We install finishing lines in chair factories, and solvent lacquer is still sprayed there by hand in most shops. We need an explosion-protected, five-axis paint-spraying robot with a three-place chair carousel, which we can adapt to each customer's booth and chairs.

1. Volume is 30 machines a year. Build cost is at most €45,000 without the control cabinet, with at most €12,000 of tooling.
2. It works in zone 1 solvent vapour, to IEC 60079. Housings with electrical parts are IP66.
3. A painter teaches it by leading the gun through one chair, with at most 20 N at the gun.
4. Gun and holder weigh 3 kg, with their centre of mass 100 mm beyond the mount. The holder clamps on a 16 mm round end with a flat 7 mm from its axis.
5. The gun mount reaches 1,650 mm from the machine's centre, at 1,300 mm above the floor.
6. Chairs weigh up to 10 kg. Front legs stand 330 to 400 mm apart; back legs stand 350 to 600 mm apart and 450 mm behind them. The legs rest at most 700 mm above the floor.
7. A fitter can exchange the chair supports for another chair model.
8. The next chair arrives within 4 s. The chair being sprayed makes a quarter turn within 1 s.
9. The turning chair supports stay inside a 4.6 m circle.
10. The machine weighs at most 750 kg and stands unbolted on the booth floor. Moving it must not spoil the taught paths.
11. Supply is 400 V three-phase, 3 kW, and air at 6 bar. The cabinet stands outside the booth; its conduits end in M50 × 1.5 and M32 × 1.5 glands.
12. Nothing drops or swings when power fails.
13. Worn drive parts can be replaced on site without taking the arm off.

# The design

**What the gun and the chairs ask**

The arm's worst case is the upper arm leaning 65° forward with the forearm level. I allow 4 kg for the forearm, 2 kg for the wrist and 12 kg for the upper arm with its balancers.

- Forearm about the elbow: 4 × 9.81 × 0.5 + 5 × 9.81 × 1.0 = 69 Nm.
- Upper arm about the shoulder: (9 × 0.68 + 12 × 0.34) × 9.81 = 100 Nm.
- Gun about the wrist: 3 × 9.81 × 0.186 = 5.5 Nm.

Links of 750 and 1,000 mm put the gun mount at 105 + 750 cos 25° + 1,000 + 86 = 1,871 mm. A 750 mm forearm would stop at 1,621 mm, short of the brief.

**Five choices that set the layout**

| Question | Chosen | Rejected, and why |
|---|---|---|
| Where do the chairs turn? | Carousel on the robot's own base | Separate turntable: each move would shift the chairs against the taught paths |
| How do the carousel arms sit? | Hung from the drum's top, undersides at 450 mm | Laid on the drum at 586 mm: legs would rest at 762 mm, over the 700 limit |
| Where do the elbow and wrist motors sit? | In the shoulder housing | Elbow drive at the elbow: 8 kg × 9.81 × 0.68 m adds 53 Nm to the shoulder, and needs its own protected enclosure |
| What turns the chairs? | One motor in the base, coupled to the arriving arm | A motor on each arm: three drives to buy, and power to carry through the carousel |
| What is the base? | Welded 6 mm plate under a 12 mm deck | 12 mm iron casting: about 70 kg more, leaving only 30 kg of the mass limit, plus a pattern to pay for |

The chair spindle stands 1,559 mm from the waist. The fixture's corners sweep 513 mm round it, so the circle is 4.15 m.

**Keeping vapour away from the motors**

Flameproof motors on seven axes would be heavy and dear. Instead, base and shoulder housing are two pressurised rooms joined through the hollow waist shaft, and ordinary servos sit inside. Purge air enters the base and leaves under the shoulder. Ten minutes at 200 l/min is 2,000 l, six times the 330 l volume, before power comes on.

The shoulder and elbow clutches and encoders lie outside the rooms, so they are bought encapsulated. The wrist chains enter the housing in a sealed well that drains outside.

**An arm that a hand can lead**

A tooth clutch follows the gearbox on each of the five arm axes, so the painter doesn't drive a gearbox backwards. The encoder sits after the clutch and records the path. Springs close the clutch when current fails.

Air cylinders carry the weight. At 2.6 bar the elbow's 63 mm cylinder pulls 2,803 mm² × 0.26 MPa = 729 N. On an 85 mm crank that gives 62 Nm against the 69 Nm above. Two slim cylinders of 32 mm bore balance the shoulder.

Two roller chains carry the elbow's turn up the arm at 1:1. Their sprockets have 17 teeth: with 18, the chain plates would run 42.2 mm off centre, and the arm's wall begins at 42. A channel inside the back closes the arm's section over its belt slots, because a sideways push at the gun twists it.

**Torque against load**

| Axis | Needs | Drive gives, rated / peak | A link in the path, at peak |
|---|---|---|---|
| Waist | 250 Nm takes the stretched arm alone (about 27 kg·m²) to 103°/s in 0.2 s | 125 / 250 Nm | Clutch: 100 Nm × 6 = 600 Nm |
| Shoulder | 100 Nm without air | 165 / 350 Nm | Clutch: 100 × 4 = 400 Nm |
| Elbow | 69 Nm without air | 165 / 180 Nm | Clutch: 400 Nm; chains: 180 / 0.0346 / 2 = 2.6 kN each, of 15.6 |
| Wrist, two axes | 5.5 Nm | 10.5 / 15 Nm | 9 mm forearm belt: 15 / 0.0239 = 630 N, to be confirmed |
| Carousel | 179 Nm | 400 / 500 Nm | Pinion tooth: 2.0 kN on 40 mm of module 5 |
| Chair | 12 Nm | 28 / 40 Nm | Chain: 1.4 kN plus 0.2 of tension, of 9 |

The carousel figure takes 125 kg of arms, fixtures and chairs, all put at the spindle radius, to 45°/s in 1.33 s, the longest ramp that 4 s allow: 304 kg·m² × 0.59 rad/s². The chair figure allows 1.4 kg·m² and 6.3 rad/s², for a quarter turn in 1 s, and 3.4 Nm to push back the arm's sprung plunger. The waist runs in two tapered roller bearings, and each end of the shoulder axis in two angular-contact ones. The drum turns on a four-point slewing ring.

**Handing the drive to each chair**

Two rollers under each arm's root enter a curved slot in the motor's head as the carousel arrives. A chain inside the arm takes the turn to the spindle. On the idle arms a sprung plunger on a two-lobed cam holds the rollers in line with the slot, so a chair may leave only after half or full turns.

The fixture sits on a keyed spindle under one screw, so another chair model needs only another fixture.

**Making thirty a year**

| Family | Material | Process, and what it asks |
|---|---|---|
| Base, drum, carousel arms, housing | S235, 3 to 25 mm | Laser, folding or rolling, welding; bearing faces are cut after welding |
| Upper arm, forearm cheeks | Aluminium 5052-H32 | Laser, folding, welding |
| Wrist, end blocks, belt wheels | Aluminium 6061-T6 | Milling and turning; pocket corners fit a cutter |
| Column and waist shaft | S355 | Turning |
| Trunnion, elbow, root and wrist shafts | 42CrMo4, bought tempered | Turning; no later hardening |
| Elbow sprockets, dogs, guide pins | C45 | Turning and milling |
| Shoulder covers | ABS, 3 mm | Vacuum forming; 3° draft |
| Chain well | PA12 | Sintering; no mould for 60 halves a year |

Servos, gearboxes, clutches, encoders, bearings, chains, belts, cylinders and valves are bought. Waist, shoulder and elbow share one servo type.

**Leads and hoses**

Motor leads, signals and air rise through the waist shaft's 56 mm bore and are tied at its top. Intrinsically safe circuits have their own blue cable and terminals. Gun air leaves by two ports on the housing. The paint hose stays outside both rooms.

**Building and servicing**

The base is welded, painted and fitted out. The drive deck is built on the bench and lowered in; then come the slewing ring, drum and carousel arms, each arm set to the slot before it is dowelled. The shoulder housing, arm, belts and chains follow, and the purge test comes last.

The arm's long belts are open and joined by screw locks; its chains have connecting links. The three main belts are endless and slip on with their motors slid in.

**Check against the brief**

1. Cost: neither the €45,000 nor the €12,000 of tooling is costed yet. Folded plate, the shared servo and the single chair motor serve it.
2. Zone 1: to be tested. IP66: to be tested on the two pressurised rooms. The side covers aren't sealed and would miss it, so the clutches' coils and the encoders under them are bought potted to IP66, with IP66 plugs.
3. Teaching force: missed with the arm stretched upward, at about 50 N, and fully forward, where the slim cylinders, at the 2.5 bar that suits work over the chair, hold only 76 of the shoulder's 100 Nm. Their 32 mm bore can hold it all at 3.3 bar: 2 × 691 mm² × 0.33 MPa × 0.22 m = 100 Nm. A bore of 25 would reach just 99 Nm at the full 6 bar. But the regulators in the base are set by hand. They must give way to ones that match both balancers' pressures to the arm's angles, whose choice, leads and response are to be worked out. Over the chair I estimate 10 N, to be tested. Holding the gun level also takes a twist of up to 5.5 Nm, as the wrist has no balancer. That is 5.5 / 0.186 = 30 N at the gun's centre of mass, a miss over the chair too, so the pitch drive needs a spring balancer at its shoulder end, which follows the gun's tilt however the forearm stands; its place there is to be worked out.
4. Gun: mount met, a 16 mm stub with its flat at 7 mm. The load takes 5.5 Nm of 10.5; the forearm belt's permitted pull, screw lock included, must be shown to exceed 630 N before it is tested.
5. Reach: met, about 1,870 mm of 1,650, also with the forearm dipped 4° to bring the mount to 1,300 mm.
6. Chairs: met; the highest leg support is at 626 mm. The legs land on two discs 364 mm apart, which take 292 to 436 mm, and two wide plates, which take 260 to 716 mm. A 10 kg chair adds 98 N × 1.56 m / 25 cm³ = 6 MPa in the arm.
7. Exchange of supports: met, one screw.
8. Timing: to be tested. 120° at 45°/s plus 0.6 s of acceleration at 400 Nm is about 3.3 s; a quarter turn needs 12 Nm of 28.
9. Circle: met, 4.15 m.
10. Mass and standing: 650 kg estimated, to be weighed. Tipping is met: 650 × 9.81 × 0.324 = 2.1 kNm holds against about 0.9 kNm from the stretched arm, one odd chair and both arm drives at peak. Chairs and robot share one base, so a move doesn't shift them against each other.
11. Supply: glands met; power to be tested. With the carousel at rest the motors total 3.05 kW, so they can't all run at full load. The controller must still be set to cap what the whole machine draws, losses included, at 3 kW, and point 8 timed under that cap. Air: the balancers take 3.3 of the 6 bar; the gun's flow is to be tested.
12. Power failure: not shown at work. All seven servos have brakes, but their torque isn't specified yet; the shoulder's must hold 100 / 80 = 1.25 Nm without air. Missed in teaching: a clutch may turn by up to one tooth before it bites, which is 5° at the shoulder and 16° at the wrist. Each arm axis needs a spring-applied friction brake on the arm's side of its clutch, explosion-protected and IP66 at the shoulder and elbow, where it lies outside the rooms. The brakes are to be sized and tested, and room for them must still be found.
13. Worn drive parts: missed at the elbow, whose sprockets and idlers come out only with the forearm, and at the carousel, whose toothed slewing ring can't pass the shoulder housing. Would you accept taking off the forearm for the first, while the upper arm stays on, and housing and arm for the ring? Belts and chains are to be tried. The waist belt goes in through the service panel, and the leads and hoses in the waist shaft must be unplugged for it.

Two weak spots remain. Gear play of 0.25 mm at the carousel becomes 1.6 mm at the chair; how much the spraying allows must be worked out. Some wrist bearings must be pressed on through their balls, at an estimated 0.8 kN, which can dent the races: their seats must become sliding ones, held by retaining compound.

The model that follows doesn't yet have the matching regulators and the spring balancer of point 3, the friction brakes of point 12, or the sliding seats for the wrist bearings. We can't release the robot until they are made and tested, and point 13 is settled with you.

design.py (build123d, millimetres) builds the pieces and their assembly, and ends with product, the parts list, where each made piece names the folder of its shop programs. Its other words: bodies: what moves as one, the first standing still; joins: how the copies of a body hold; joints: a tree, each at 0 in the pose drawn; loops: pins that close a linkage; couples: gears, screws, belts and cables; followers: pushed along until they touch; cables: drawn only; order: each copy with the way it comes from, and how far; show: about six seconds of the product at work; beside: lies by the product; carries: the load of its use; yearly: how many are made in a year; spec: the ratings, loads, sizes and flows of such a product; drives: what moves each axis; tools: tool points with their payload; tolerances: datums, sizes and fits that matter, by piece. Part 1 of 6:

FILE: design.py
"""Five-axis pressurised spray robot on its three-arm chair carousel."""

import math
from collections import defaultdict
from contextlib import contextmanager
from functools import cache
from itertools import count

from build123d import *


X, Y, Z = Vector(1, 0, 0), Vector(0, 1, 0), Vector(0, 0, 1)
CUT = Mode.SUBTRACT
PITCH = {3: 0.5, 4: 0.7, 5: 0.8, 6: 1.0, 8: 1.25, 10: 1.5, 12: 1.75}  # ISO 261, coarse
CLEAR = {3: 3.4, 4: 4.5, 5: 5.5, 6: 6.6, 8: 9, 10: 11, 12: 13.5}  # ISO 273, medium
BEARINGS = {"6001": (12, 28, 8), "6005": (25, 47, 12), "6204": (20, 47, 14), "6800": (10, 19, 5), "6801": (12, 21, 5), "6804": (20, 32, 7),
            "6805": (25, 37, 7), "6904": (20, 37, 9), "7009": (45, 75, 16), "32018": (90, 140, 32)}  # ISO 15 and ISO 355: bore, outside, width
KEYS = {14: (5, 5, 3), 18: (6, 6, 3.5), 19: (6, 6, 3.5), 20: (6, 6, 3.5), 22: (6, 6, 3.5), 25: (8, 7, 4), 30: (8, 7, 4)}  # DIN 6885: shaft: width, height, depth in it
SLIP = 0.04  # play of a shaft or spigot that slides into its bore
PANEL_T, FOAM_T, GASKET_T = 3, 3, 2  # the panel screws' shoulders stop the foam at two thirds of its thickness
EDGE_BREAK = 0.4  # on every cut edge of the plates that are too large to tumble, or are welded; dressed by hand before any coat, and left square in the solids
PIVOT_D, BUSH_D = 12, 14  # the balancers' pivots run in bronze bushes


def shaft_fit(bearing):
    """k5 to m5 in the bearing's bore; n6 in the waist's large one."""
    inside = BEARINGS[bearing][0]
    return inside + (0.04 if inside > 80 else 0.01)


def housing_fit(bearing):
    """N7 round the bearing's outer ring."""
    outside = BEARINGS[bearing][1]
    return outside - (0.02 if outside > 30 else 0.01)


def polar(radius, angle):
    return radius * math.cos(math.radians(angle)), radius * math.sin(math.radians(angle))


def ring(number, diameter, start=0.0):
    return [polar(diameter / 2, start + 360 * k / number) for k in range(number)]


def grid(xs, ys):
    return [(x, y) for x in xs for y in ys]


def both(size):
    return -size, size


def rectangle(x0, y0, x1, y1, radius=0):
    return [(*p, radius) if radius else p for p in ((x0, y0), (x1, y0), (x1, y1), (x0, y1))]


def centred(width, height, radius=0, at=(0, 0)):
    return rectangle(at[0] - width / 2, at[1] - height / 2, at[0] + width / 2, at[1] + height / 2, radius)


def shifted(points, dx, dy):
    return [(x + dx, y + dy) for x, y in points]


def turned_by(points, angle):
    return [tuple(Vector(*p).rotate(Axis.Z, angle))[:2] for p in points]


def side_plane(x, side=1):
    """A plane across the arm at x, which looks to the right (1) or to the left (-1)."""
    return Location(Plane((x, 0, 0), x_dir=Y, z_dir=X * side))


# ---- Axes and pose
SHOULDER_Y, SHOULDER_Z, UPPER_ARM, FOREARM, HEAD_X = 105, 350, 750, 1000, -81
WAIST_ANGLE, ARM_LEAN, FOREARM_DIP, CAROUSEL_ANGLE = 2, 14.5, 6, 89
FIXTURE_ANGLES = (-94, -4, -4)  # the first stands at the spray station
WAIST_SWING, SHOULDER_SWING, PITCH_SWING, SWIVEL_SWING = 60, (-65, 40), 110, 180
ELBOW_SWING, FOREARM_SWING = (-60, 65), (-60, 45)  # from square to the upper arm, and from level; the controller keeps both
OVERRUN, BUFFER = 1, (30, 40, 12)  # the buffers meet their stops so far past each swing; diameter, length and stud

# ---- Base
BASE_L, BASE_W, BASE_CORNER, BASE_X, BASE_Z, BASE_H = 1070, 800, 205, 125, 40, 325
BASE_T, BASE_BEND, DECK_T, DECK_HOLE = 6, 8, 12, 720
DECK_Z = BASE_Z + BASE_H
WINDOW, WINDOW_AT, PANEL = (410, 232), (-5, 163), (464, 286)
PANEL_SCREWS = grid((-193, -65, 65, 193), both(131)) + grid(both(220), (-100, 0, 100))
EARTH_SCREWS = grid(both(283), [98])
GLANDS = {50: (-141, -63), 32: (-35, -63), 25: (51, -63)}  # thread: place on the panel
GLAND_BOSSES, GLAND_BOSS_L = {50: 70, 32: 48}, 22  # thread: outside of the welded coupling that takes a conduit's gland
GAUGE_SCREWS = grid([220], (245, 145))
REGULATORS, GAUGES, AIR_PORTS = grid([89], (220, 120)), grid([178], (210, 110)), grid([31], (220, 168, 116))
LUG_Z, LUG_T, LUG_W, LUG_REACH, FOOT_OUT = 78, 12, 130, 68, 37
FLOOR_UNITS = {"Terminal block": ((60, -190), (250, 60, 50)), "Signal terminals": ((20, -90), (120, 60, 50)),
               "Ex i terminals": ((240, -72), (140, 60, 50)), "Purge valve": ((130, 190), (110, 70, 80)), "Gun valves": ((80, 40), (90, 60, 60)),
               "Pressure switch": ((230, 90), (60, 50, 55)), "Air manifold": ((-160, -170), (100, 50, 50)),
               "Balancer switch": ((-140, 10), (90, 50, 55)), "Grease block": ((0, 290), (50, 30, 40))}
BOARD, BOARD_HOLES, BOARD_T, BOARD_LIFT = (110, 60), grid(both(50), both(25)), 1.6, 10
BOARD_INLET, CLUTCH_OUTLETS, ENCODER_INLETS = (-47, 0), grid((-27, -7, 13, 33), [22]), grid((-27, -7, 13, 33), [-23])
BASE_BOARD_AT, SHOULDER_BOARD_AT = (-90, 190), (-75, 190)  # on the floor, and on the left wall behind the rear cover
BASE_EARTH, SHOULDER_EARTH, STEP_EARTH, PANEL_EARTH, BRUSH_AT = (230, -220), (0, -90), (0, 220), (150, -60), polar(272, 120)

# ---- Drum and drive deck
DRUM_D, DRUM_T, SEAT_Z, SEAT_T = 744, 5, 490, 20
FLANGE_ID, FLANGE_T, SEAT_SCREWS = 688, 12, ring(12, 708, 15)
BAND_H, TOP_D, TOP_T, TOP_Z, SKIRT_T = 22, 720, 20, 586, 3
RING_H, RING_PART, RACE_D, RING_ID = 56, 44.5, 414, 342  # slewing ring
RING_INNER_SCREWS, RING_OUTER_SCREWS, RING_SUNK = ring(12, 368), ring(12, 455), 11
RING_SEAT, RING_SEAT_D, RING_GAP = 2, 420, 1.5  # the milled seat's depth and outside; between the two rings
RING_Z = SEAT_Z - RING_SEAT
RISER_D, RISER_ID, RISER_SPIGOT, RISER_CLAMPS = 484, 366, 3, ring(6, 388)
RISER_H = TOP_Z - TOP_T - RING_Z - RING_H
GREASE_PORT, GEAR_NOZZLE = polar(198, 105), polar(259, 85)
TRACK, TRACK_SCREWS = (524, 596, 3), ring(6, 576, 30)  # the earth brush runs on it: inside, outside, thickness
MODULE, RING_TEETH, PINION_TEETH, PINION_W, PINION_Z, BACKLASH = 5, 99, 17, 40, 33, 0.25
TOOTH_THINNING = BACKLASH / 2  # pinion and ring each give half of the mesh's backlash
PINION_AT, WAIST_DRIVE_AT = (MODULE * (RING_TEETH + PINION_TEETH) / 2, 0), (-257, 0)  # for a belt of 1280
COLUMN_D, COLUMN_H, CAP_T, SEAL = 200, 155, 10, (105, 130)
COLUMN_SCREWS, COLUMN_DOWELS, CAP_SCREWS = ring(8, 172, 22.5), ring(2, 172), ring(6, 180, 10)
NECK_Z, NECK_D, NECK_H, NECK_BORE, NECK_SPIGOT, NECK_SPIGOT_H, NECK_SCREWS = 700, 160, 40, 56, 80, 8, ring(8, 130, 22.5)
CABLE_SLEEVE_BORE, CABLE_SLEEVE_RIM, CABLE_SLEEVE_IN, CABLE_SLEEVE_OUT = 52, (64, 3), 30, 12  # the leads are tied to it, so that it bears their weight and twist
WAIST_SEAT, WAIST_WHEEL_Z, PILLAR_H, PILLARS = 85, 408, 93, grid(both(25), both(85))
HOME_R, HOME_ANGLE, HOME_FLAG, HOME_THREAD = 320, 60, 13, (12, 1)  # M12 x 1, the barrel of a proximity switch to IEC 60947-5-2
HOME_AT = polar(HOME_R, HOME_ANGLE)
STOP_R, STOP_BLOCK, STOP_BLOCK_SCREWS, STOP_BLOCK_SUNK = 145, (76, 30, 34), grid(both(13), [0]), 11
WAIST_STOPS = [Rot(0, 0, side * (WAIST_SWING + OVERRUN)) * Pos(-side * (STOP_BLOCK[0] + BUFFER[1]), STOP_R) for side in (1, -1)]

# ---- Drives, all
LARGE = dict(square=90, long=80, pilot=70, circle=100, screw=6, shaft=20, motor=80, motor_pilot=70, motor_circle=90, motor_screw=6,
             motor_shaft=19, clutch=84, dogs=(40, 54), plate=8)
SMALL = dict(square=60, long=55, pilot=50, circle=70, screw=5, shaft=14, motor=60, motor_pilot=50, motor_circle=70, motor_screw=5,
             motor_shaft=14, clutch=58, dogs=(26, 38), plate=6)
FRAMES = {"large": LARGE, "small": SMALL}
SERVOS = {"Arm servo": ("large", 130), "Carousel servo": ("large", 165), "Wrist servo": ("small", 100), "Chair servo": ("small", 140)}  # frame, length
GEARBOXES = {"Waist gearbox": ("large", 10, 8, 33, 62.5), "Arm gearbox": ("large", 20, 8, 33, 74.5), "Carousel gearbox": ("large", 25, PINION_Z, 71.5, 72.5),
             "Wrist gearbox": ("small", 16, 6, 24, 60), "Chair gearbox": ("small", 25, 15, 39.5, 40.5)}  # frame, ratio; the output's shoulder, its key's end and its own
CLUTCH_H, PULLEY_Z, WHEEL_W, SMALL_PULLEY_Z, SMALL_PULLEY_W, CLUTCH_HUB = 30, 39, 24, 54, 12, 22
DOGS_Z, DOGS_H, DOGS = {"large": 35, "small": 25}, 2, 18  # the clutches' face teeth: where they begin, their height and number
BRIDGE_Z, BRIDGE_T, BRIDGE_PILLARS = 66, 9, grid(both(56), [-12])  # the bridge carries the far end of the gearbox's shaft against the belt's pull
BELTS = {8: (0.69, 2.6), 5: (0.57, 1.7)}  # HTD pitch: pitch line over the tips, back
GROOVES = {8: (2.65, 3.6, 7, 0.9), 5: (1.6, 2.2, 6, 0.5)}  # ISO 13050, H8M and H5M: radius at the bottom, depth, angle of the flanks, radius at the tips
CHAINS = {"05B": (8, 5, 3, 7.1, 8.6), "06B": (9.525, 6.35, 5.72, 8.2, 13.5),
          "084": (12.7, 7.75, 4.88, 11.2, 14.8)}  # ISO 606: pitch, roller, inner width, plate height, width over the pins
WAIST_TEETH, ARM_TEETH, ELBOW_TEETH, WRIST_CHAIN_TEETH, WRIST_TEETH, IDLER_TEETH = (24, 144), (22, 88), 17, (16, 20), 30, 48
ENCODERS = {"Waist encoder": (85, 150, 22, 140, 4, 0), "Arm encoder": (40, 95, 30, 85, 4, 12),
            "Wrist encoder": (CLUTCH_HUB, 58, 12, 48, 3, 0)}  # bore, outside, height, screw circle, screw, room for a lock nut
BUSHES = {"waist": (85, 125), "arm": (40, 65)}  # keyless clamping bushes; in the aluminium wheels their screws get two thirds of the catalogue torque
WAIST_THREAD, ARM_THREAD = (90, 2), (45, 1.5)  # of the lock nuts KM18 and KM9
WHEEL_WINDOWS = {"waist": (296, 40), "arm": (162, 30)}  # circle, diameter; the hub inside them bears the clamping bush's pressure
BELT_LOCK, BELT_LOCKS = (80, 8), {"upper arm": 375, "forearm": 200}  # length and height; its place on the strand
WASHER_T, SERVO_PLUG, SOCKET = 4, (22, 14, 20), (9, 8)  # plug: diameter, height, distance from the rear end

# ---- Carousel arm: x along its first leg from the root shaft, y toward the waist, z from its underside
ARM_OFFSET, ARM_Z, ARM_W, ARM_H, ARM_T = 460, 450, 100, 75, 3
ROOT_X, HUMP_X, HUMP_END, HUMP_H, NOTCH = -70, 45, 290, 240, (58, 13)
CORNER_X, CRANK_ANGLE, SPINDLE_AT, TIP_BACK, TIP_FRONT, TENON, TIP_PLATE_T = 1089, 45, 665, 45, 44, 25, 8
FOOT_Z, FOOT_T = TOP_Z - ARM_Z, 10
BRACKET = [(ARM_W / 2, HUMP_H), (205, HUMP_H), (275, FOOT_Z + FOOT_T), (130, FOOT_Z + FOOT_T), (115, 160), (ARM_W / 2, 160)]
FOOT_OUTLINE, FOOT_ROWS = (-104, 123, 79, 292), (-87, 62)
FOOT_SCREWS, FOOT_DOWELS = grid(FOOT_ROWS, (140, 170, 245, 275)), grid(FOOT_ROWS, [207])
FOOT_HOLE, FOOT_WASHER = 13, (8.4, 21, 4)  # DIN 7349; the arm is shifted by up to 2.5 until its rollers run through the slot head
FOOT_DOWEL, DOWEL_PILOT, DOWEL_DEPTH = (10, 20), 6, 12  # only the foot has pilot holes; once the arm is set they are opened and reamed blind into the drum plate
ROOT_FRONT, BLOCK_H, BLOCK_PLAY, BLOCK_LEAD_IN = 50, 72, 0.2, 1  # the blocks have this play on each side in the welded arm
ROOT_POCKET, ROOT_POCKET_DEPTH, TIP_POCKET, LIP, LIP_BORE = rectangle(-36, 16, 36, 56, 10.5), 90, rectangle(-39, 14, 39, 58, 6.5), 3, 41
ROOT_KEY, ROOT_KEYWAY, SPINDLE_KEYWAY, SPINDLE_SEAL = (37, 36), (46, 54), (36, 28), (32, 47, 6)  # middle and length; the root's runs out at the shaft's end
ROOT_SCREWS, ROOT_END_SCREWS, PLUNGER_Z, PLUNGER_PLATE = grid((-35, 30), (30, 50)), grid((-62, 42), [21]), 25, (120, 45)
ROOT_PLUG_Z = 27
TIE_MOUNTS = {"side": (135, 85), "bottom": [(950, 28), (1240, 190)]}  # of the yellow earth lead
TENON_SCREWS, TIP_SCREWS, TIP_PLUG_Z = grid([-57], both(25)), grid(both(44.5), (30, 62)), 52
GUIDES = {"large": ((1040, 12), 72), "small": ((1102, -21), 50)}  # place, cap
GUIDE_CAP_T, GUIDE_BORE, GUIDE_SHANK, GUIDE_WASHER = 6, 12, 16, (6.4, 12, 1.6)
GUIDE_HOLE, GUIDE_ROLLER = 38, (28, 36, 2)  # tread, flanges and their thickness
TENSIONER_AT, TENSIONER_TRAVEL, TENSIONER_HOLE = (1040, 2.5), 25, 42  # the large guide slides across the arm and takes up two links; 200 N in the chain
CHAIN_MIDDLE, CHAIN_TEETH, SPROCKET_HUB = 44, 19, 45  # 06B-1; the same sprocket at both ends
CHAIN_T, CHAIN_W = CHAINS["06B"][3:]
CHAIN_Z = CHAIN_MIDDLE - CHAIN_W / 2
DOG, DOG_Z, DOG_BORE, ROLLER_X = (130, 50, 15), -18, 18, 32
ROLLER_D, ROLLER_W, ROLLER_COLLAR, ROLLER_STUD = 19, 11, (15, 0.6), (8, 20, 10)  # cam follower KR19; the collar on each side; the stud's diameter, length and thread
DOG_BOSS, DOG_NUT_ROOM, ROLLERS = (18, 7), (20, 10), grid(both(ROLLER_X), [0])  # diameter and height; the stud sits in a reamed hole, its nut sunk in the dog
CAM_R, CAM_LOW, CAM_H, CAM_LOBES, CAM_HUB = 27, 14, 18, (3, 13), 32  # a heart cam with two lobes and two hollows
NOTCH_R, NOTCH_SLOPE, NOTCH_FLANK, CAM_BLEND = 8, 30, 10, 8  # a hollow's bottom, its flanks' angle and length; the radius on lips and tips
NOTCH_RELIEF = 0.5  # the cutter runs so far on into the hub
DETENT_ROLLER, PLUNGER_THREAD = (10, 8), 16  # 200 N hold the idle shaft with 3.4 Nm, and bring the dog back into line with 1.3 Nm
DOG_KEYWAY = (DOG_Z + 2.5, 24)  # middle and length; it runs out at the shaft's end
DISC_Z, DISC_D, DISC_H, SLOT_HEAD_D, SLOT_HEAD_H, SLOT_DEPTH, SLOT_SCREWS = 380, 90, 18, 90, 25, 15, grid(both(16), both(28))
DISC_HUB, CHAIR_FLANGE = (40, 12), (140, 10)  # the chair's gearbox hangs under the deck by its flange
CHAIR_SCREWS = ring(4, 120)
SLOT_PATH, SLOT_W = math.hypot(ARM_OFFSET, ROLLER_X), ROLLER_D + 1

# ---- Chair fixture: z from the underside of its hub
HUB_Z, HUB_D, HUB_H, HUB_BORE, HUB_SEAT = 102, 80, 70, 30, 40
FIXTURE_W, FIXTURE_BACK, BAR_Y, BAR_W, FRAME_Z, FRAME_H, RIM_T, RIM_R = 716, -385, 175, 40, 37, 20, 5, 30
REST, REST_BLOCK, SPOKE_ANGLE, SPOKE_END, SPOKE_H, SPOKE_T, DISC_X = (228, 235, 3), (60, 20), 41, 430, 45, 8, 182
SADDLE_ROOF, SADDLE_SCREWS, STOP_ROOF, STOP_WALL = 6, grid(both(10), [0]), 10, 16
STOP_SCREW = (0, -(BAR_W + STOP_WALL) / 2)  # seen from below
BAR_SCREWS, BAR_FACE = grid(both(44), [FRAME_H / 2]), Plane((0, BAR_W / 2, 0), x_dir=-X, z_dir=Y)  # on each side of the brass stop
STEM_ROOM = BAR_W + 14  # in the brass stop, for the stem and its two welds
KEYWAY_ANGLE, HUB_KEYWAYS = CRANK_ANGLE - FIXTURE_ANGLES[1], (0, 90)  # the fixture goes on in two positions

# ---- Shoulder housing: z from its underside
HOUSE_W, HOUSE_WALL, HOUSE_FLOOR, HOOD_T, BACK_T, BACK_Y, BACK_LEAN, BACK_H = 480, 8, 15, 5, 6, -120, 15, 335
HOOD_TOP, HOOD_STEP, STEP_Y, BROW_Y, NOSE_Y, CHIN_Y = 358, 250, 5, -188, 275, 218
BACK_WINDOW = (420, 275)
BACK_SCREWS = grid(range(-225, 226, 75), both(154)) + grid(both(225), (-77, 0, 77))
GUN_PORTS, GUN_PORT_THREAD, GUN_PORT_IN = grid((-12, 20), [0]), (16, 1), 28  # two bulkhead fittings on the brow; their thread, and how far they reach in
HOOD_PORTS, WALL_GLAND = [(0, -120), (30, -120)], (-110, 270)
EAR_X, EAR_T, EAR_TOP, EAR_BACK, EAR_FRONT, EAR_BORE, CARTRIDGE_SCREWS = 150, 12, 500, -215, 290, 130, ring(6, 148)
EAR_FACING, EAR_CLAMP, CARTRIDGE_D = 1, (125, -55), 166  # both ears are bored and faced in line after welding
ARM_DRIVE_AT, MOTOR_PLATE, MOTOR_SLOTS = (-22, 92), (150, 128), grid(both(62), both(35))  # for a belt of 1040
WRIST_DRIVE_X, WRIST_DRIVE_Z, WRIST_BRACKET_SCREWS = 67, 182, grid([94], both(22))  # for a chain of 60 links
BELT_OPENING, BELT_SEAL, WELL_SCREWS = (28, 56), (56, 84, 2), grid(both(22.5), both(24))
WELL, WELL_WALL, WELL_HOLE, WELL_LUG, WELL_DRAIN = (14, 30, 28), 3, 28, (16, 5, 13), 20  # inside from the sprockets' axis: to the side, along, down
DRAIN_AT, VENT_AT, ROOM_PORT = (0, 165), (90, 130), (170, 130)  # in the floor
DRAIN_HOSE, DRAIN_TAIL, DRAIN_THREAD, DRAIN_SEAT = (10, 8), (8.8, 16, 5), (12, 1.5), 5  # outside and bore; the tail's barbs, length and bore; the hose's end over the floor
VENT_BORE, VENT_END, MONITOR_D, MONITOR_H, MONITOR_PORTS, MONITOR_SOCKET = 22, 27, 56, 65, 48, 233  # the outlet monitor screws onto the vent; height of its ports, angle of its socket
CARTRIDGE_END, INNER_BEARING_X, THREAD_END, SHAFT_END, SHAFT_D, WHEEL_SEAT = 230, 153, 242, 303, 54, 40
DRAW_THREAD = (12, 24)  # in the elbow shaft's outer end, for the stud that draws the cartridge on: diameter and depth
COVER_X, COVER_T, COVER_DRAFT, COVER_MAIN, COVER_RIDGE = EAR_X + EAR_T, 3, 3, 122, 163
COVER_OUTLINE = [(-225, 58, 92), (-167, -272, 73), (30, -272, 73), (35, 0, 150)]  # circles, from the shoulder axis
RIDGE_OUTLINE = [(-167, -272, 54), (-45, -272, 54), (0, 5, 126)]
COVER_GAP, COVER_SLEEVE_D, COVER_SLEEVE_L = 0.5, 9, 3.2  # the trimmed rim clears the ear, and the screw doesn't crush the plastic
COVER_SCREW, RAIL, RAIL_SCREWS = (-115, -150), (76, 30, 16), grid((-220, -160), [128])
YOKE_X, YOKE_W, YOKE_T, PIVOT, CRANK_R, CRANK_FLAT, YOKE_SCREWS = 104, 90, 6, (-35, 425), 85, 22, grid(both(14), (-38, 13))
YOKE_FOOT = (-50, 25)  # behind and before the pivot
YOKE_PLAY = 0.5  # on each side of each leg, as two bends set the yoke's width; the crank's blade keeps the cylinder in line
YOKE_IN = YOKE_W / 2 - YOKE_T - YOKE_PLAY
CRANK_FOOT, CRANK_BLADE, CRANK_SCREWS = (40, 26, 12), 12, grid(both(13), [0])
STOP_BAR, STOP_BAR_T, STOP_BAR_SCREW, BUFFER_R = (90, 32), 20, 36, 79  # it lies on a flat of its shaft: half length and depth
STOP_BAR_X, STOP_CAP, STOP_T = {"inner": 63.5, "outer": 124.5}, 40, 25
BAR_PLAY = 1  # at each end of the flat, as the bar keeps the thickness of its rolled plate; its cap clamps it
BAR_FLAT = (STOP_BAR_X["outer"] - BAR_PLAY, STOP_BAR_X["outer"] + STOP_BAR_T + BAR_PLAY)
STRUT_X, STRUT_EYE, STRUT_FOOT, STRUT_TOP, STRUT_BRACKET_T, STRUT_SCREWS = 90, 16, (92, 570), (-15, 711), 8, both(13)

# ---- Upper arm: z along it from the shoulder axis
UPPER_IN, SIDE_T, UPPER_D, UPPER_T, ROOT_R, TAPER_END, FRONT_END, TOP_END = 48, 8, 45, 3, 68, 120, 555, -21
TOP_BEND = 11
FRONT_NOTCH = 70  # across the hollow in the front wall's end, which clears the forearm while the elbow's buffer gives
UPPER_OUT = UPPER_IN + SIDE_T
OVALS, OVAL_W, BELT_SLOT = ((460, 125), (300, 165)), 44, (135, 610, 14)
CHANNEL, CHANNEL_SPAN = (56, 17), (125, 625)  # width and depth; it bridges the belt slots from inside and closes the arm's section
ARM_WEB = ((25, 530), (-20, 690))  # its ends; it closes the section above the front wall, between the strands and under the folded forearm
TRUNNION_SPIGOT, TRUNNION_SCREWS, ROOT_BORE, ROOT_CAP_T, ROOT_CAP_SCREWS = 60, ring(8, 78, 22.5), 96, 6, ring(6, 110)
PIN_D, SHIM_T, SPACER_T, IDLER_W, FLANGE_W = 25, 1, 9, 23, 1
IDLER_SPIGOTS, IDLER_FLANGES = (41, 69), (52, 81)  # of the small and the large row
ELBOW_PIN_D, ELBOW_BUSH, SPROCKET_X, SPROCKET_END, ELBOW_HUB = 20, (28, 8.9), 24.5, UPPER_IN - SHIM_T, 55
ELBOW_CHAIN_X, TIE_ROD, TURNBUCKLE = 39.5, 8, (12, 70)  # the chain's pins clear the forearm's cheek and the arm's side by 1.1
CHAIN_ENDS = 133  # so far from each axis the connecting links, whose clips face inward, never come beside a cheek
SPROCKET_SCREWS, SPROCKET_SUNK, SPROCKET_DOWELS, TAIL_SCREWS = ring(3, 45), 10, ring(3, 45, 60), grid((-7, 15), [-83])
SPROCKET_PILOT = 4  # only the sprocket has pilot holes for its dowels; they are opened and reamed through it and the cheek together
TRACKS, NARROW_BELT, WRIST_CHAIN_X = (2.3, 13), 9, 6.4
HATCH_W, HATCH_T, HATCH_START, HATCH_SCREWS, BELT_WINDOW, TEE_AT = 58, 2, 728, (741, -24.5), (48, 18), 605
ROOT_HATCH, ROOT_HATCH_SCREWS, ROOT_WINDOW, BACK_SCREW_Z = (8, 102), grid(both(20), [16]), (40, 56, 5, (0, 62)), 130
HOSE_CLAMP, HOSE_CLAMP_Z, HOSE_CLAMP_SCREWS, SIDE_SCREWS = (86, 26, 12), 629, grid(both(30), [0]), [(-20, 537), (-25, 204), (-10, 127)]
ARM_EARTHS, FOREARM_EARTH = {"front": (0, 150), "side": (22, 660)}, (0, 120)
STAY_X, STAY_D, STAY_FOOT, STAY_KNEE, STAY_BEND, STAY_OUT = -76, 10, (88, 270), 110, 15, 15

# ---- Forearm and wrist: y along the forearm from the elbow axis
CHEEK_T, CHEEK_R, CHEEK_BORE, COLLAR_Y, COLLAR_D, COLLAR_L, TUBE_D, TUBE_T, WRIST_BACK = 6, 30, 36, 165, 90, 20, 85, 2.5, 40
CHEEK_X = 25
WRIST_SCREWS, WRIST_SLOT, WRIST_SLOT_DEPTH, WRIST_H, WRIST_NOSE, WRIST_X = grid(both(24), both(26)), (27, 64, 8.5), 68, 70, 36, (-38, 32)
HEAD, HEAD_POCKET, HEAD_WALL, HEAD_CAP_T, HEAD_SCREWS, HEAD_CAP_SCREWS = 76, 60, 6, 5, ring(4, 46, 45), grid(both(31), both(31))
HEAD_HALF, MITRE_MODULE, MITRE_TEETH, STUB_END, HEAD_BOSS, HEAD_FITTING = 35, 2, 20, 86, (66, 14), (16, 16)
MITRE_BACKLASH = 0.1  # of the pair, at the pitch circle
HEAD_PLUG, HEAD_BACK = (-10, 0), Plane.XZ.offset(HEAD / 2)  # a screw shuts the grease hole of the mitre gears
TUBE_SCREWS = (450, 790)  # under the tube, for the paint hose's clips
WRIST_BORES = [(housing_fit("6805"), 22), (33, 38), (housing_fit("6800"), 58), (14, 59)]  # diameter and depth
HEAD_BORES, HEAD_SPIGOT = [(housing_fit("6001"), 9), (housing_fit("6800"), 73), (14, 74)], 30
RING_SCREW_X, STUB_PLATE, STUB_PLATE_SCREWS = -26, (44, 24, 2), grid(both(16), both(16))  # they keep the bearings of head and stub in
PITCH_FLAT, PITCH_SEAT, SMALL_FLAT, SWIVEL_SEATS, GUN_FLAT = 11, (0, 13), 5, [(-15, -1), (51, 72)], (7, -70)

BASE_FRAME = Pos(BASE_X, 0, BASE_Z)
CORNER_FACE = Plane((-BASE_L / 2, BASE_CORNER - BASE_W / 2, 0), x_dir=X - Y, z_dir=-X - Y)
PANEL_FACE = Plane((WINDOW_AT[0], -BASE_W / 2, WINDOW_AT[1]), x_dir=X, z_dir=-Y)
ARM_FRAMES = [Rot(0, 0, CAROUSEL_ANGLE + 120 * k) * Pos(0, -ARM_OFFSET, ARM_Z) for k in range(3)]
TIP_FRAME = Pos(CORNER_X, 0, 0) * Rot(0, 0, CRANK_ANGLE) * Pos(SPINDLE_AT, 0, 0)
STATION = tuple(ARM_FRAMES[0].position)[:2]
TURRET = Rot(0, 0, WAIST_ANGLE) * Pos(0, 0, NECK_Z)
BACK_FACE = Pos(0, BACK_Y, 0) * Rot(90 + BACK_LEAN, 0, 0) * Pos(0, BACK_H / 2, 0)
SHOULDER = TURRET * Pos(0, SHOULDER_Y, SHOULDER_Z)
UPPER = SHOULDER * Rot(ARM_LEAN, 0, 0)
CRANK = SHOULDER * Rot(-FOREARM_DIP, 0, 0)
FORE = UPPER * Pos(0, 0, UPPER_ARM) * Rot(-ARM_LEAN - FOREARM_DIP, 0, 0)
WRIST = FORE * Pos(0, FOREARM, 0) * Rot(FOREARM_DIP, 0, 0)
HEAD_FRAME = WRIST * Pos(HEAD_X, 0, 0)


# ======== Features that the pieces share

def outline(points, plane=Plane.XY):
    """A polygon; a third number rounds that corner."""
    with BuildSketch(plane) as sketch:
        Polygon(*[p[:2] for p in points], align=None)
        for x, y, radius in (p for p in points if len(p) > 2):
            fillet(sketch.vertices().sort_by_distance((x, y, 0))[0], radius)
    return sketch.sketch


def slab(points, low, high, plane=Plane.XY, mode=Mode.ADD):
    extrude(outline(points, plane.offset(low)), high - low, dir=plane.z_dir, mode=mode)


def folded(path, thickness, radius):
    """The section of a folded sheet: one face follows the path, the metal lies to its left."""
    corners = [Vector(p[0], p[1]) for p in path]
    ways = [(b - a).normalized() for a, b in zip(corners, corners[1:])]
    near, far = [], []
    for k, corner in enumerate(corners):
        before, after = ways[max(k - 1, 0)], ways[min(k, len(ways) - 1)]
        across = corner + Z.cross(before + after) * (thickness / (1 + before.dot(after)))
        inside = path[k][2] if len(path[k]) > 2 else radius
        radii = (inside + thickness, inside) if before.cross(after).Z > 0 else (inside, inside + thickness)
        bend = 0 < k < len(ways)
        near.append((corner.X, corner.Y, radii[0]) if bend else (corner.X, corner.Y))
        far.append((across.X, across.Y, radii[1]) if bend else (across.X, across.Y))
    return near + far[::-1]


def toward(a, b, distance):
    share = distance / math.dist(a[:2], b[:2])
    return a[0] + (b[0] - a[0]) * share, a[1] + (b[1] - a[1]) * share


def turned(profile, lead_in=0.5, plane=Plane.XY, mode=Mode.ADD):
    """Revolves a half section (radius, z), drawn counter-clockwise; square outside corners get their lead-in."""
    points = []
    for a, b, c in zip(profile[-1:] + profile, profile, profile[1:] + profile[:1]):
        turn = (b[0] - a[0]) * (c[1] - b[1]) - (b[1] - a[1]) * (c[0] - b[0])
        legs = math.dist(a, b), math.dist(b, c)
        square = turn > 0.99 * legs[0] * legs[1]
        points += [toward(b, a, lead_in), toward(b, c, lead_in)] if lead_in and square and b[0] and min(legs) > 1.9 * lead_in else [b]
    revolve(outline(points, Plane(plane.origin, plane.x_dir, -plane.y_dir)), Axis(plane.origin, plane.z_dir), mode=mode)


def steps(start, outside, inside=()):
    """A half section from (diameter, z at which it ends) along the outside and along the bore."""
    def run(lengths):
        ends = [start] + [z for _, z in lengths]
        return [(d / 2, z) for k, (d, _) in enumerate(lengths) for z in ends[k:k + 2]]
    return run(outside) + run(inside or [(0, outside[-1][1])])[::-1]


def sink(points, plane, profile):
    with BuildPart(mode=Mode.PRIVATE) as tool:
        turned(profile, 0)
    add([plane.location * Pos(*p) * tool.part for p in points], mode=CUT)


def holes(points, d, depth, plane):
    sink(points, plane, steps(-depth, [(d, 0)]))


def blind_taps(points, d, depth, plane):
    core, drilled = (d - PITCH[d]) / 2, depth + 3 * PITCH[d]
    sink(points, plane, [(0, -drilled - 0.6 * core), (core, -drilled), (core, -depth), (d / 2, -depth), (d / 2, 0), (0, 0)])


def blind_reamed(points, d, depth, plane):
    core, drilled = d / 2 - 0.1, depth + 0.5
    sink(points, plane, [(0, -drilled - 0.6 * core), (core, -drilled), (core, -depth), (d / 2, -depth), (d / 2, 0), (0, 0)])


def countersinks(points, d, depth, plane):
    """For ISO 10642."""
    shank, head = CLEAR[d] / 2, 1.12 * d
    sink(points, plane, [(0, -depth), (shank, -depth), (shank, shank - head), (head, 0), (0, 0)])


def counterbores(points, d, depth, wide, sunk, plane):
    sink(points, plane, steps(-depth, [(CLEAR[d], -sunk), (wide, 0)]))


def top(z):
    return Plane.XY.offset(z)


def under(z):
    """Looks down; its y runs against the piece's."""
    return Plane((0, 0, z), x_dir=X, z_dir=-Z)


def slots(points, length, width, angle, depth, plane):
    with BuildSketch(plane) as sketch:
        with Locations(*points):
            SlotOverall(length, width, rotation=angle)
    extrude(sketch.sketch, depth, dir=-plane.z_dir, mode=CUT)


def shaft_keyway(d, middle, length):
    width, _, depth = KEYS[d]
    slots([(0, middle)], length, width, 90, depth + 1, Plane.YZ.offset(d / 2 + 1))


def keyway_reach(d):
    _, height, depth = KEYS[d]
    return d / 2 + height - depth + 0.3


def hub_keyway(d, low, high, angle=0):
    half = KEYS[d][0] / 2
    slab(turned_by(rectangle(0, -half, keyway_reach(d), half), angle), low, high, mode=CUT)


def fitted_key(d, low, high):
    width, height, depth = KEYS[d]
    slab(rectangle(d / 2 - depth, -width / 2, d / 2 + height - depth, width / 2), low, high)


def wrap(circles, grow=0.0, z=0.0):
    """The face inside a band that runs counter-clockwise round circles (x, y, radius); a negative radius is passed on its other side."""
    circles = [(Vector(x, y, z), r + grow) for x, y, r in circles]
    outs = []
    for (a, ra), (b, rb) in zip(circles, circles[1:] + circles[:1]):
        way = (b - a).normalized()
        share = (ra - rb) / (b - a).length
        outs.append(way * share + way.cross(Z) * math.sqrt(1 - share ** 2))
    edges = []
    for k, (centre, radius) in enumerate(circles):
        following, next_radius = circles[(k + 1) % len(circles)]
        start, end = centre + outs[k - 1] * radius, centre + outs[k] * radius
        edges += [Edge.make_tangent_arc(start, Z.cross(outs[k - 1]), end), Edge.make_line(end, following + outs[k] * next_radius)]
    return Face(Wire(edges))


def pulley_d(teeth, pitch):
    return round(teeth * pitch / math.pi - 2 * BELTS[pitch][0], 2)


def groove(tip, form, z=0.0):
    """The edges of one tooth space on +x, counter-clockwise round the wheel: tip radius, flank, round bottom, flank, tip radius."""
    bottom, depth, angle, corner = form
    centre, flank = Vector(tip / 2 - depth + bottom, 0, z), Vector(*polar(1, angle))
    across = Z.cross(flank)
    start = centre + across * (bottom + corner)
    run = math.sqrt((tip / 2 - corner) ** 2 - start.dot(across) ** 2) - start.dot(flank)
    fillet_centre = start + flank * run
    low, high = centre + across * bottom, fillet_centre - across * corner
    crest = fillet_centre + Vector(fillet_centre.X, fillet_centre.Y).normalized() * corner
    middle = fillet_centre + (high + crest - fillet_centre * 2).normalized() * corner
    other = lambda p: Vector(p.X, -p.Y, z)
    return [Edge.make_three_point_arc(other(crest), other(middle), other(high)), Edge.make_line(other(high), other(low)),
            Edge.make_three_point_arc(other(low), centre - X * bottom, low), Edge.make_line(low, high), Edge.make_three_point_arc(high, middle, crest)]


def toothed(tip, teeth, form, low, high):
    """A wheel with tooth spaces of this form; a tooth stands on +x."""
    space = [edge.rotate(Axis.Z, 180 / teeth) for edge in groove(tip, form, low)]
    start = space[0] @ 0
    tooth = [Edge.make_three_point_arc((start.X, -start.Y, low), (tip / 2, 0, low), start), *space]
    extrude(Face(Wire([edge.rotate(Axis.Z, 360 * k / teeth) for k in range(teeth) for edge in tooth])), high - low, dir=Z)


def belt_teeth(teeth, pitch, low, high):
    toothed(pulley_d(teeth, pitch), teeth, GROOVES[pitch], low, high)


def pitch_d(chain, teeth):
    return CHAINS[chain][0] / math.sin(math.pi / teeth)


def sprocket_form(chain, teeth):
    """ISO 606: the diameter over the tips, and the tooth space."""
    roller = CHAINS[chain][1]
    tip = round(pitch_d(chain, teeth) + 0.55 * roller)
    return tip, (0.51 * roller, (tip - pitch_d(chain, teeth) + roller) / 2, 23, 0.6)


def chain_teeth(chain, teeth, middle):
    tip, form = sprocket_form(chain, teeth)
    toothed(tip, teeth, form, *[middle + z for z in both(tooth_width(chain) / 2)])


def tooth_width(chain):
    return round(0.91 * CHAINS[chain][2], 1)


def face_teeth(size, turn):
    """One of a tooth clutch's two rings of teeth."""
    (inside, outside), half = FRAMES[size]["dogs"], 90 / DOGS - 0.1
    tooth = [polar(inside / 2, -half), polar(outside / 2 - 0.2, -half), polar(outside / 2 - 0.2, half), polar(inside / 2, half)]
    for k in range(DOGS):
        slab(turned_by(tooth, 360 * (k + turn) / DOGS), DOGS_Z[size], DOGS_Z[size] + DOGS_H)


def placed(frame, points):
    return [tuple((frame * Pos(*p)).position)[:2] for p in points]


def stepped_bore(bores, plane):
    """bores: (diameter, depth), the widest first; its mouth has a lead-in."""
    profile = steps(-bores[-1][1], [(d, -above[1]) for (d, _), above in zip(bores[::-1], bores[-2::-1] + [(0, 0.5)])])[:-2]
    sink([(0, 0)], plane, profile + [(bores[0][0] / 2 + 0.5, 0), (0, 0), (0, -bores[-1][1])])


def flat_on(at, low, high):
    """Takes off what lies beyond x = at, between two heights."""
    slab(rectangle(at, -SHAFT_D, SHAFT_D, SHAFT_D), low, high, mode=CUT)


def bore(d, low, high, lead_in=0.3):
    r = d / 2
    sink([(0, 0)], Plane.XY, [(0, low), (r + lead_in, low), (r, low + lead_in), (r, high - lead_in), (r + lead_in, high), (0, high)])


def tooth_flank(module, teeth, backlash, points):
    """(radius, half angle) up one involute flank of 20 degrees."""
    pitch_r, pressure = module * teeth / 2, math.radians(20)
    base, root, tip = pitch_r * math.cos(pressure), pitch_r - 1.25 * module, pitch_r + module
    involute = lambda angle: math.tan(angle) - angle
    half = lambda r: math.degrees((math.pi * module / 2 - backlash) / (2 * pitch_r) + involute(pressure) - involute(math.acos(min(base / r, 1))))
    start = max(base, root)
    radii = [start + (tip - start) * (k / points) ** 1.3 for k in range(points + 1)]
    fillet = [(root + 0.6 * module * (1 - math.cos(t)), half(base) + math.degrees(0.4 * module * (1 - math.sin(t)) / root)) for t in (k * math.pi / 8 for k in range(4))]
    return fillet * (root < base) + [(r, half(r)) for r in radii]


def gear_points(module, teeth, backlash, points, start=0.0):
    flank = tooth_flank(module, teeth, backlash, points)
    tooth = [(r, -a) for r, a in flank] + flank[::-1]
    return [polar(r, start + 360 * k / teeth + a) for k in range(teeth) for r, a in tooth]


def hexagon(flats, low, high):
    slab(ring(6, flats / math.cos(math.pi / 6)), low, high)


def flat_plate(points, thickness):
    with BuildPart() as plate:
        slab(points, 0, thickness)
    return plate.part


def sleeve(inside, outside, length, lead_in=0.3):
    with BuildPart() as part:
        turned(steps(0, [(outside, length)], [(inside, length)]), lead_in)
    return part.part


# ======== Base

def octagon(inset, radius):
    x, y = BASE_L / 2 - inset, BASE_W / 2 - inset
    corner = BASE_CORNER - inset * (2 - math.sqrt(2))
    half = [(-x, y - corner), (-x, corner - y), (corner - x, -y), (x - corner, -y)]
    return [(side * u, side * v, radius) for side in (1, -1) for u, v in half]


def base_wall():
    """Half of the octagon, with a window; its ends leave a vee for the corner welds."""
    path, vee = [p[:2] for p in octagon(0, 0)[:5]], BASE_T * math.tan(math.pi / 8) + 0.05
    path = [toward(path[0], path[1], vee), *path[1:4], toward(path[4], path[3], vee)]
    slab(folded(path, BASE_T, BASE_BEND), 0, BASE_H - DECK_T)
    slab(centred(*WINDOW, 10), -BASE_T, 0, PANEL_FACE, CUT)
    holes(PANEL_SCREWS, 5, BASE_T, PANEL_FACE)


@cache
def make_base_rear_wall():
    with BuildPart() as wall:
        base_wall()
        holes(EARTH_SCREWS, 6, BASE_T, PANEL_FACE)
        holes(REGULATORS, 30.5, BASE_T, CORNER_FACE)
        holes(GAUGES, 40.5, BASE_T, CORNER_FACE)
        holes(GAUGE_SCREWS, 4, BASE_T, CORNER_FACE)
        holes(AIR_PORTS, 12, BASE_T, CORNER_FACE)
    return wall.part


@cache
def make_base_front_wall():
    with BuildPart() as wall:
        base_wall()
    return wall.part


def unit_screws(size):
    return grid(both(size[0] / 2 + 8), [0])


@cache
def make_base_floor():
    with BuildPart() as floor:
        slab(octagon(BASE_T, BASE_BEND), 0, BASE_T)
        holes([p for at, size in FLOOR_UNITS.values() for p in shifted(unit_screws(size), at[0] - BASE_X, at[1])], 5, BASE_T, top(BASE_T))
        holes(shifted(BOARD_HOLES, BASE_BOARD_AT[0] - BASE_X, BASE_BOARD_AT[1]), 3, BASE_T, top(BASE_T))
        holes(shifted([BASE_EARTH], -BASE_X, 0), 6, BASE_T, top(BASE_T))
    return floor.part


def gearbox_screws(frame):
    return ring(4, frame["circle"], 45)


@cache
def make_base_deck():
    station = (STATION[0] - BASE_X, STATION[1])
    with BuildPart() as deck:
        slab(octagon(0, BASE_BEND + BASE_T), 0, DECK_T)
        holes([(-BASE_X, 0)], DECK_HOLE, DECK_T, top(DECK_T))
        holes([station], SMALL["pilot"] + 0.4, DECK_T, top(DECK_T))
        holes(shifted(turned_by(CHAIR_SCREWS, CAROUSEL_ANGLE), *station), CLEAR[6], DECK_T, top(DECK_T))
    return deck.part


@cache
def make_foot_lug():
    with BuildPart() as lug:
        slab([(-LUG_W / 2, 0), (LUG_W / 2, 0), (LUG_W / 2, 6), (0, LUG_REACH, 22), (-LUG_W / 2, 6)], 0, LUG_T)
        holes([(0, FOOT_OUT)], 12, LUG_T, top(LUG_T))
    return lug.part


def screwed_panel(size, screws, thickness):
    slab(centred(*size, 3), 0, thickness)
    holes(screws, CLEAR[6], thickness, top(thickness))


@cache
def make_cable_panel():
    with BuildPart() as panel:
        screwed_panel(PANEL, PANEL_SCREWS, PANEL_T)
        for thread, at in GLANDS.items():
            holes([at], thread + 0.5, PANEL_T, top(PANEL_T))
    return panel.part


@cache
def make_service_panel():
    with BuildPart() as panel:
        screwed_panel(PANEL, PANEL_SCREWS, PANEL_T)
    return panel.part


@cache
def make_base_gasket():
    with BuildPart() as gasket:
        screwed_panel(PANEL, PANEL_SCREWS, FOAM_T)
        slab(centred(*WINDOW, 10), 0, FOAM_T, mode=CUT)
    return gasket.part


@cache
def make_clutch_board():
    with BuildPart() as board:
        slab(centred(*BOARD), 0, BOARD_T)
        holes(BOARD_HOLES, 3.2, BOARD_T, top(BOARD_T))
    return board.part


# ======== Drum and drive deck

@cache
def make_fixed_drum():
    return sleeve(DRUM_D - 2 * DRUM_T, DRUM_D, SEAT_Z - DECK_Z, 0)


@cache
def make_drum_flange():
    with BuildPart() as flange:
        turned(steps(0, [(DRUM_D - 2 * DRUM_T - 0.2, FLANGE_T)], [(FLANGE_ID, FLANGE_T)]), 0)
        holes(SEAT_SCREWS, 8, FLANGE_T, top(FLANGE_T))
    return flange.part


def encoder_screws(name):
    return ring(4, ENCODERS[name][3])


@cache
def make_seat_plate():
    """The slewing ring stands in a milled groove, whose inner wall centres it."""
    face = top(SEAT_T)
    with BuildPart() as plate:
        turned(steps(0, [(DRUM_D - 2 * DRUM_T - 1, SEAT_T)], [(126, SEAT_T)]), 0)
        turned(steps(SEAT_T - RING_SEAT, [(RING_SEAT_D, SEAT_T)], [(RING_ID - 0.1, SEAT_T)]), 0, mode=CUT)
        countersinks(SEAT_SCREWS, 8, SEAT_T, face)
        holes(COLUMN_SCREWS, CLEAR[10], SEAT_T, face)
        holes(COLUMN_DOWELS, 8.05, SEAT_T, face)
        holes([*RING_INNER_SCREWS, BRUSH_AT, GEAR_NOZZLE], 12, SEAT_T, face)
        holes([HOME_AT], HOME_THREAD[0], SEAT_T, face)
        holes([p for stop in WAIST_STOPS for p in placed(stop, STOP_BLOCK_SCREWS)], 10, SEAT_T, face)
        holes([*shifted(PILLARS, *WAIST_DRIVE_AT), GREASE_PORT], 8, SEAT_T, face)
        holes(encoder_screws("Waist encoder"), 4, SEAT_T, face)
        holes([PINION_AT], LARGE["pilot"], SEAT_T, face)
        countersinks(shifted(gearbox_screws(LARGE), *PINION_AT), LARGE["screw"], SEAT_T, face)
    return plate.part

@cache
def make_column():
    seat, width = housing_fit("32018"), BEARINGS["32018"][2]
    with BuildPart() as column:
        turned(steps(0, [(COLUMN_D, COLUMN_H)], [(seat, width), (126, COLUMN_H - width), (seat, COLUMN_H)]), 1)
        blind_taps(COLUMN_SCREWS, 10, 22, under(0))
        sink(COLUMN_DOWELS, under(0), [(0, -17.3), (3.9, -15), (3.9, -14.5), (4, -14.5), (4, 0), (0, 0)])
        blind_taps(CAP_SCREWS, 6, 13, top(COLUMN_H))
    return column.part


@cache
def make_column_cap():
    with BuildPart() as cap:
        turned(steps(0, [(COLUMN_D, CAP_T)], [(SEAL[1], CAP_T)]), 1)
        holes(CAP_SCREWS, CLEAR[6], CAP_T, top(CAP_T))
    return cap.part


@cache
def make_waist_shaft():
    """z = 0 is the face that carries the shoulder housing."""
    thread, seat = WAIST_THREAD[0], SEAT_Z - NECK_Z
    with BuildPart() as shaft:
        turned(steps(WAIST_WHEEL_Z - 3 - NECK_Z, [(WAIST_SEAT, seat - 18), (thread, seat - 3), (thread - 3, seat + 2), (shaft_fit("32018"), seat + COLUMN_H),
                                                  (SEAL[0], -NECK_H), (NECK_D, 0), (NECK_SPIGOT, NECK_SPIGOT_H)], [(NECK_BORE, NECK_SPIGOT_H)]), 1)
        blind_taps(NECK_SCREWS, 10, 22, top(0))
    return shaft.part


def belt_wheel(teeth, seat, windows):
    belt_teeth(teeth, 8, 0, WHEEL_W)
    holes([(0, 0)], seat, WHEEL_W, top(WHEEL_W))
    holes(ring(6, windows[0]), windows[1], WHEEL_W, top(WHEEL_W))


@cache
def make_waist_wheel():
    with BuildPart() as wheel:
        belt_wheel(WAIST_TEETH[1], BUSHES["waist"][1], WHEEL_WINDOWS["waist"])
        holes(shifted(STOP_BLOCK_SCREWS, 0, STOP_R), 10, WHEEL_W, top(WHEEL_W))
    return wheel.part


STOP_GAP = SEAT_Z - SEAT_T - WAIST_WHEEL_Z - WHEEL_W


@cache
def make_stop_block():
    """One on the waist's wheel, with a buffer at each end, and two under the seat plate. The stretched arm's 43 J press a buffer in by 11."""
    length, width, high = STOP_BLOCK
    with BuildPart() as block:
        slab(centred(length, width), 0, high)
        counterbores(STOP_BLOCK_SCREWS, 10, high, 18, STOP_BLOCK_SUNK, top(high))
        for side in (1, -1):
            blind_taps([(0, 0)], 8, BUFFER[2], Plane((side * length / 2, 0, STOP_GAP / 2), x_dir=Y, z_dir=X * side))
    return block.part


def gearbox_seat(frame, thickness, plane):
    holes([(0, 0)], frame["pilot"] + 0.4, thickness, plane)
    holes(gearbox_screws(frame), CLEAR[frame["screw"]], thickness, plane)


@cache
def make_waist_motor_plate():
    t = LARGE["plate"]
    with BuildPart() as plate:
        slab(centred(100, 200, 10), 0, t)
        gearbox_seat(LARGE, t, top(t))
        slots(PILLARS, 19, CLEAR[8], 0, t, top(t))  # to tension the belt
    return plate.part


@cache
def make_carousel_pinion():
    with BuildPart() as pinion:
        slab(gear_points(MODULE, PINION_TEETH, TOOTH_THINNING, 6), 0, PINION_W)
        holes([(0, 0)], LARGE["shaft"], PINION_W, top(PINION_W))
        hub_keyway(LARGE["shaft"], 0, PINION_W)
    return pinion.part


def end_washer(d):
    with BuildPart() as washer:
        turned(steps(0, [(d, WASHER_T)]), 0.3)
        countersinks([(0, 0)], 6, WASHER_T, top(WASHER_T))
    return washer.part


@cache
def make_small_end_washer():
    return end_washer(28)


@cache
def make_large_end_washer():
    return end_washer(40)


@cache
def make_drum_plate():
    on_arms = lambda points: [p for k in range(3) for p in turned_by(shifted(points, 0, -ARM_OFFSET), 120 * k)]
    with BuildPart() as plate:
        turned(steps(0, [(TOP_D, TOP_T)], [(COLUMN_D + 4, TOP_T)]), 0)
        countersinks(RING_OUTER_SCREWS, 12, TOP_T, top(TOP_T))
        holes(on_arms(FOOT_SCREWS), 8, TOP_T, top(TOP_T))
        blind_reamed(on_arms(FOOT_DOWELS), FOOT_DOWEL[0], DOWEL_DEPTH, top(TOP_T))
        blind_taps([polar(HOME_R, CAROUSEL_ANGLE - HOME_ANGLE), *TRACK_SCREWS], 5, 9, under(0))
    return plate.part


@cache
def make_earth_track():
    """Bare; its screws bond it to the drum plate."""
    inside, outside, t = TRACK
    with BuildPart() as track:
        turned(steps(0, [(outside, t)], [(inside, t)]), 0)
        holes(TRACK_SCREWS, CLEAR[5], t, top(t))
    return track.part


@cache
def make_drum_skirt():
    return sleeve(TOP_D - 2 * SKIRT_T, TOP_D, TOP_Z - TOP_T - SEAT_Z - BAND_H - 1, 0)


@cache
def make_drum_riser():
    """z = 0 bears on the slewing ring. This face and the spigot are milled after welding."""
    with BuildPart() as riser:
        turned(steps(-RISER_SPIGOT, [(RACE_D + RING_GAP - 0.1, 0), (RISER_D, RISER_H)], [(RISER_ID, RISER_H)]), 0)
        holes(RING_OUTER_SCREWS, CLEAR[12], RISER_H, top(RISER_H))
        holes(RISER_CLAMPS, CLEAR[6], RISER_H + RISER_SPIGOT, top(RISER_H))
    return riser.part


@cache
def make_drive_disc():
    with BuildPart() as disc:
        turned(steps(-DISC_HUB[1], [(DISC_HUB[0], 0), (DISC_D, DISC_H)], [(SMALL["shaft"], DISC_H - WASHER_T), (30, DISC_H)]))
        hub_keyway(SMALL["shaft"], -DISC_HUB[1], DISC_H)
        holes(SLOT_SCREWS, 5, DISC_H, top(DISC_H))
    return disc.part


def slot_mouth(side):
    """The flare that leads the rollers in."""
    points = [(side * x, y - SLOT_PATH) for x, y in ((-7, -7.5), (27, -20), (27, 20), (-7, 7.5))][::side]
    return [(*p, 6.5) for p in shifted(turned_by(points, side * 4.2), 0, ARM_OFFSET)]


@cache
def make_slot_head():
    """Its slot follows the path of the rollers round the waist."""
    with BuildPart() as head:
        turned(steps(0, [(SLOT_HEAD_D, SLOT_HEAD_H)]))
        turned(steps(SLOT_HEAD_H - SLOT_DEPTH, [(2 * SLOT_PATH + SLOT_W, SLOT_HEAD_H)], [(2 * SLOT_PATH - SLOT_W, SLOT_HEAD_H)]), 0, Plane((0, ARM_OFFSET, 0)), CUT)
        for side in (1, -1):
            slab(slot_mouth(side), SLOT_HEAD_H - SLOT_DEPTH, SLOT_HEAD_H, mode=CUT)
        counterbores(SLOT_SCREWS, 5, SLOT_HEAD_H, 10, 9, top(SLOT_HEAD_H))
    return head.part


# ======== Carousel arm

def arm_line(offset, start):
    """The line so far to the inner side of the arm's middle, from x = start round the bend to the tip block."""
    end = (TIP_FRAME * Pos(-TIP_BACK, offset, 0)).position
    return [(start, offset), (CORNER_X - offset * math.tan(math.radians(CRANK_ANGLE / 2)), offset), (end.X, end.Y)]


HUMP = [(HUMP_END, ARM_H), (HUMP_X, HUMP_H), (ROOT_X, HUMP_H)]


def arm_side(offset, screws):
    side = Plane.XZ.offset(-offset)
    elevation = [(ROOT_X, NOTCH[1]), NOTCH, (NOTCH[0], 0), (2 * CORNER_X, 0), (2 * CORNER_X, ARM_H), HUMP[0], *[(*p, 2 * ARM_T) for p in HUMP[1:]]]
    slab(folded(arm_line(offset, ROOT_X), ARM_T, ARM_T), 0, HUMP_H)
    slab(elevation, -CORNER_X, CORNER_X, Plane.XZ, Mode.INTERSECT)
    holes(screws, CLEAR[5], ARM_T, side)
    return side


@cache
def make_arm_outer_side():
    with BuildPart() as side:
        face = arm_side(-ARM_W / 2, ROOT_SCREWS + ROOT_END_SCREWS)
        holes([(0, PLUNGER_Z)], PLUNGER_THREAD + 1, ARM_T, face)
    return side.part


@cache
def make_arm_inner_side():
    with BuildPart() as side:
        arm_side(ARM_W / 2 - ARM_T, ROOT_SCREWS)
    return side.part


def arm_web(start, guide_hole):
    outer, inner = arm_line(ARM_T - ARM_W / 2, start), arm_line(ARM_W / 2 - ARM_T, start)
    slab([outer[0], (*outer[1], ARM_T), outer[2], inner[2], (*inner[1], 2 * ARM_T), inner[0]], 0, ARM_T)
    holes([GUIDES["small"][0]], guide_hole, ARM_T, top(ARM_T))
    holes(TENON_SCREWS, CLEAR[5], ARM_T, Plane(TIP_FRAME).offset(ARM_T))


@cache
def make_arm_top():
    with BuildPart() as web:
        arm_web(HUMP_END, GUIDE_HOLE)
        holes([TENSIONER_AT], TENSIONER_HOLE, ARM_T, top(ARM_T))
    return web.part


@cache
def make_arm_bottom():
    with BuildPart() as web:
        arm_web(NOTCH[0], CLEAR[6])
        slots([TENSIONER_AT], TENSIONER_TRAVEL + CLEAR[6], CLEAR[6], 90, ARM_T, top(ARM_T))
    return web.part


@cache
def make_arm_hump():
    with BuildPart() as hump:
        slab(folded([*HUMP, (ROOT_X, BLOCK_H + 0.5)], ARM_T, ARM_T), *both(ARM_W / 2 - ARM_T), Plane.XZ)
    return hump.part


@cache
def make_bracket_cheek():
    return flat_plate([BRACKET[0], (*BRACKET[1], 2 * ARM_T), *BRACKET[2:]], ARM_T)


@cache
def make_bracket_roof():
    with BuildPart() as roof:
        slab(folded([toward(BRACKET[2], BRACKET[1], 2.3), BRACKET[1], BRACKET[0]], ARM_T, ARM_T), ROOT_X + ARM_T, HUMP_X - ARM_T, Plane.YZ)
    return roof.part


@cache
def make_bracket_sole():
    return flat_plate(rectangle(ROOT_X + ARM_T, BRACKET[5][0], HUMP_X - ARM_T, BRACKET[4][0]), ARM_T)


@cache
def make_bracket_foot():
    with BuildPart() as foot:
        slab(rectangle(*FOOT_OUTLINE, 5), 0, FOOT_T)
        holes(FOOT_SCREWS, FOOT_HOLE, FOOT_T, top(FOOT_T))
        holes(FOOT_DOWELS, FOOT_DOWEL[0], FOOT_T, top(FOOT_T))
    return foot.part


def spindle_bore(height):
    """Both bearings go in from above, the lower one onto a lip."""
    stepped_bore([(housing_fit("6005"), height - LIP), (LIP_BORE, height)], top(height))


BLOCK_HALF = ARM_W / 2 - ARM_T - BLOCK_PLAY
ROOT_END_FACE = Plane((ROOT_X, 0, 0), x_dir=-Y, z_dir=-X)
ROOT_OUTLINE = rectangle(ROOT_X, -BLOCK_HALF, ROOT_FRONT, BLOCK_HALF)
TENON_OUTLINE = rectangle(-BLOCK_HALF, ARM_T + BLOCK_PLAY, BLOCK_HALF, ARM_H - ARM_T - BLOCK_PLAY)


@cache
def make_root_block():
    outer, inner = Plane.XZ.offset(BLOCK_HALF), Plane((0, BLOCK_HALF, 0), x_dir=-X, z_dir=Y)
    with BuildPart() as block:
        slab(ROOT_OUTLINE, 0, BLOCK_H)
        chamfer(block.faces().sort_by(Axis.Z)[-1].edges(), BLOCK_LEAD_IN)
        slab(ROOT_POCKET, ROOT_FRONT - ROOT_POCKET_DEPTH, ROOT_FRONT, Plane.YZ, CUT)
        spindle_bore(BLOCK_H)
        holes(ROOT_SCREWS + ROOT_END_SCREWS[1:], 5, 18, outer)
        blind_taps(ROOT_END_SCREWS[:1], 5, 12, outer)
        holes([(-x, z) for x, z in ROOT_SCREWS], 5, 18, inner)
        holes([(0, PLUNGER_Z)], PLUNGER_THREAD, BLOCK_HALF, outer)
        blind_taps([(0, ROOT_PLUG_Z)], 6, 10, ROOT_END_FACE)
    return block.part
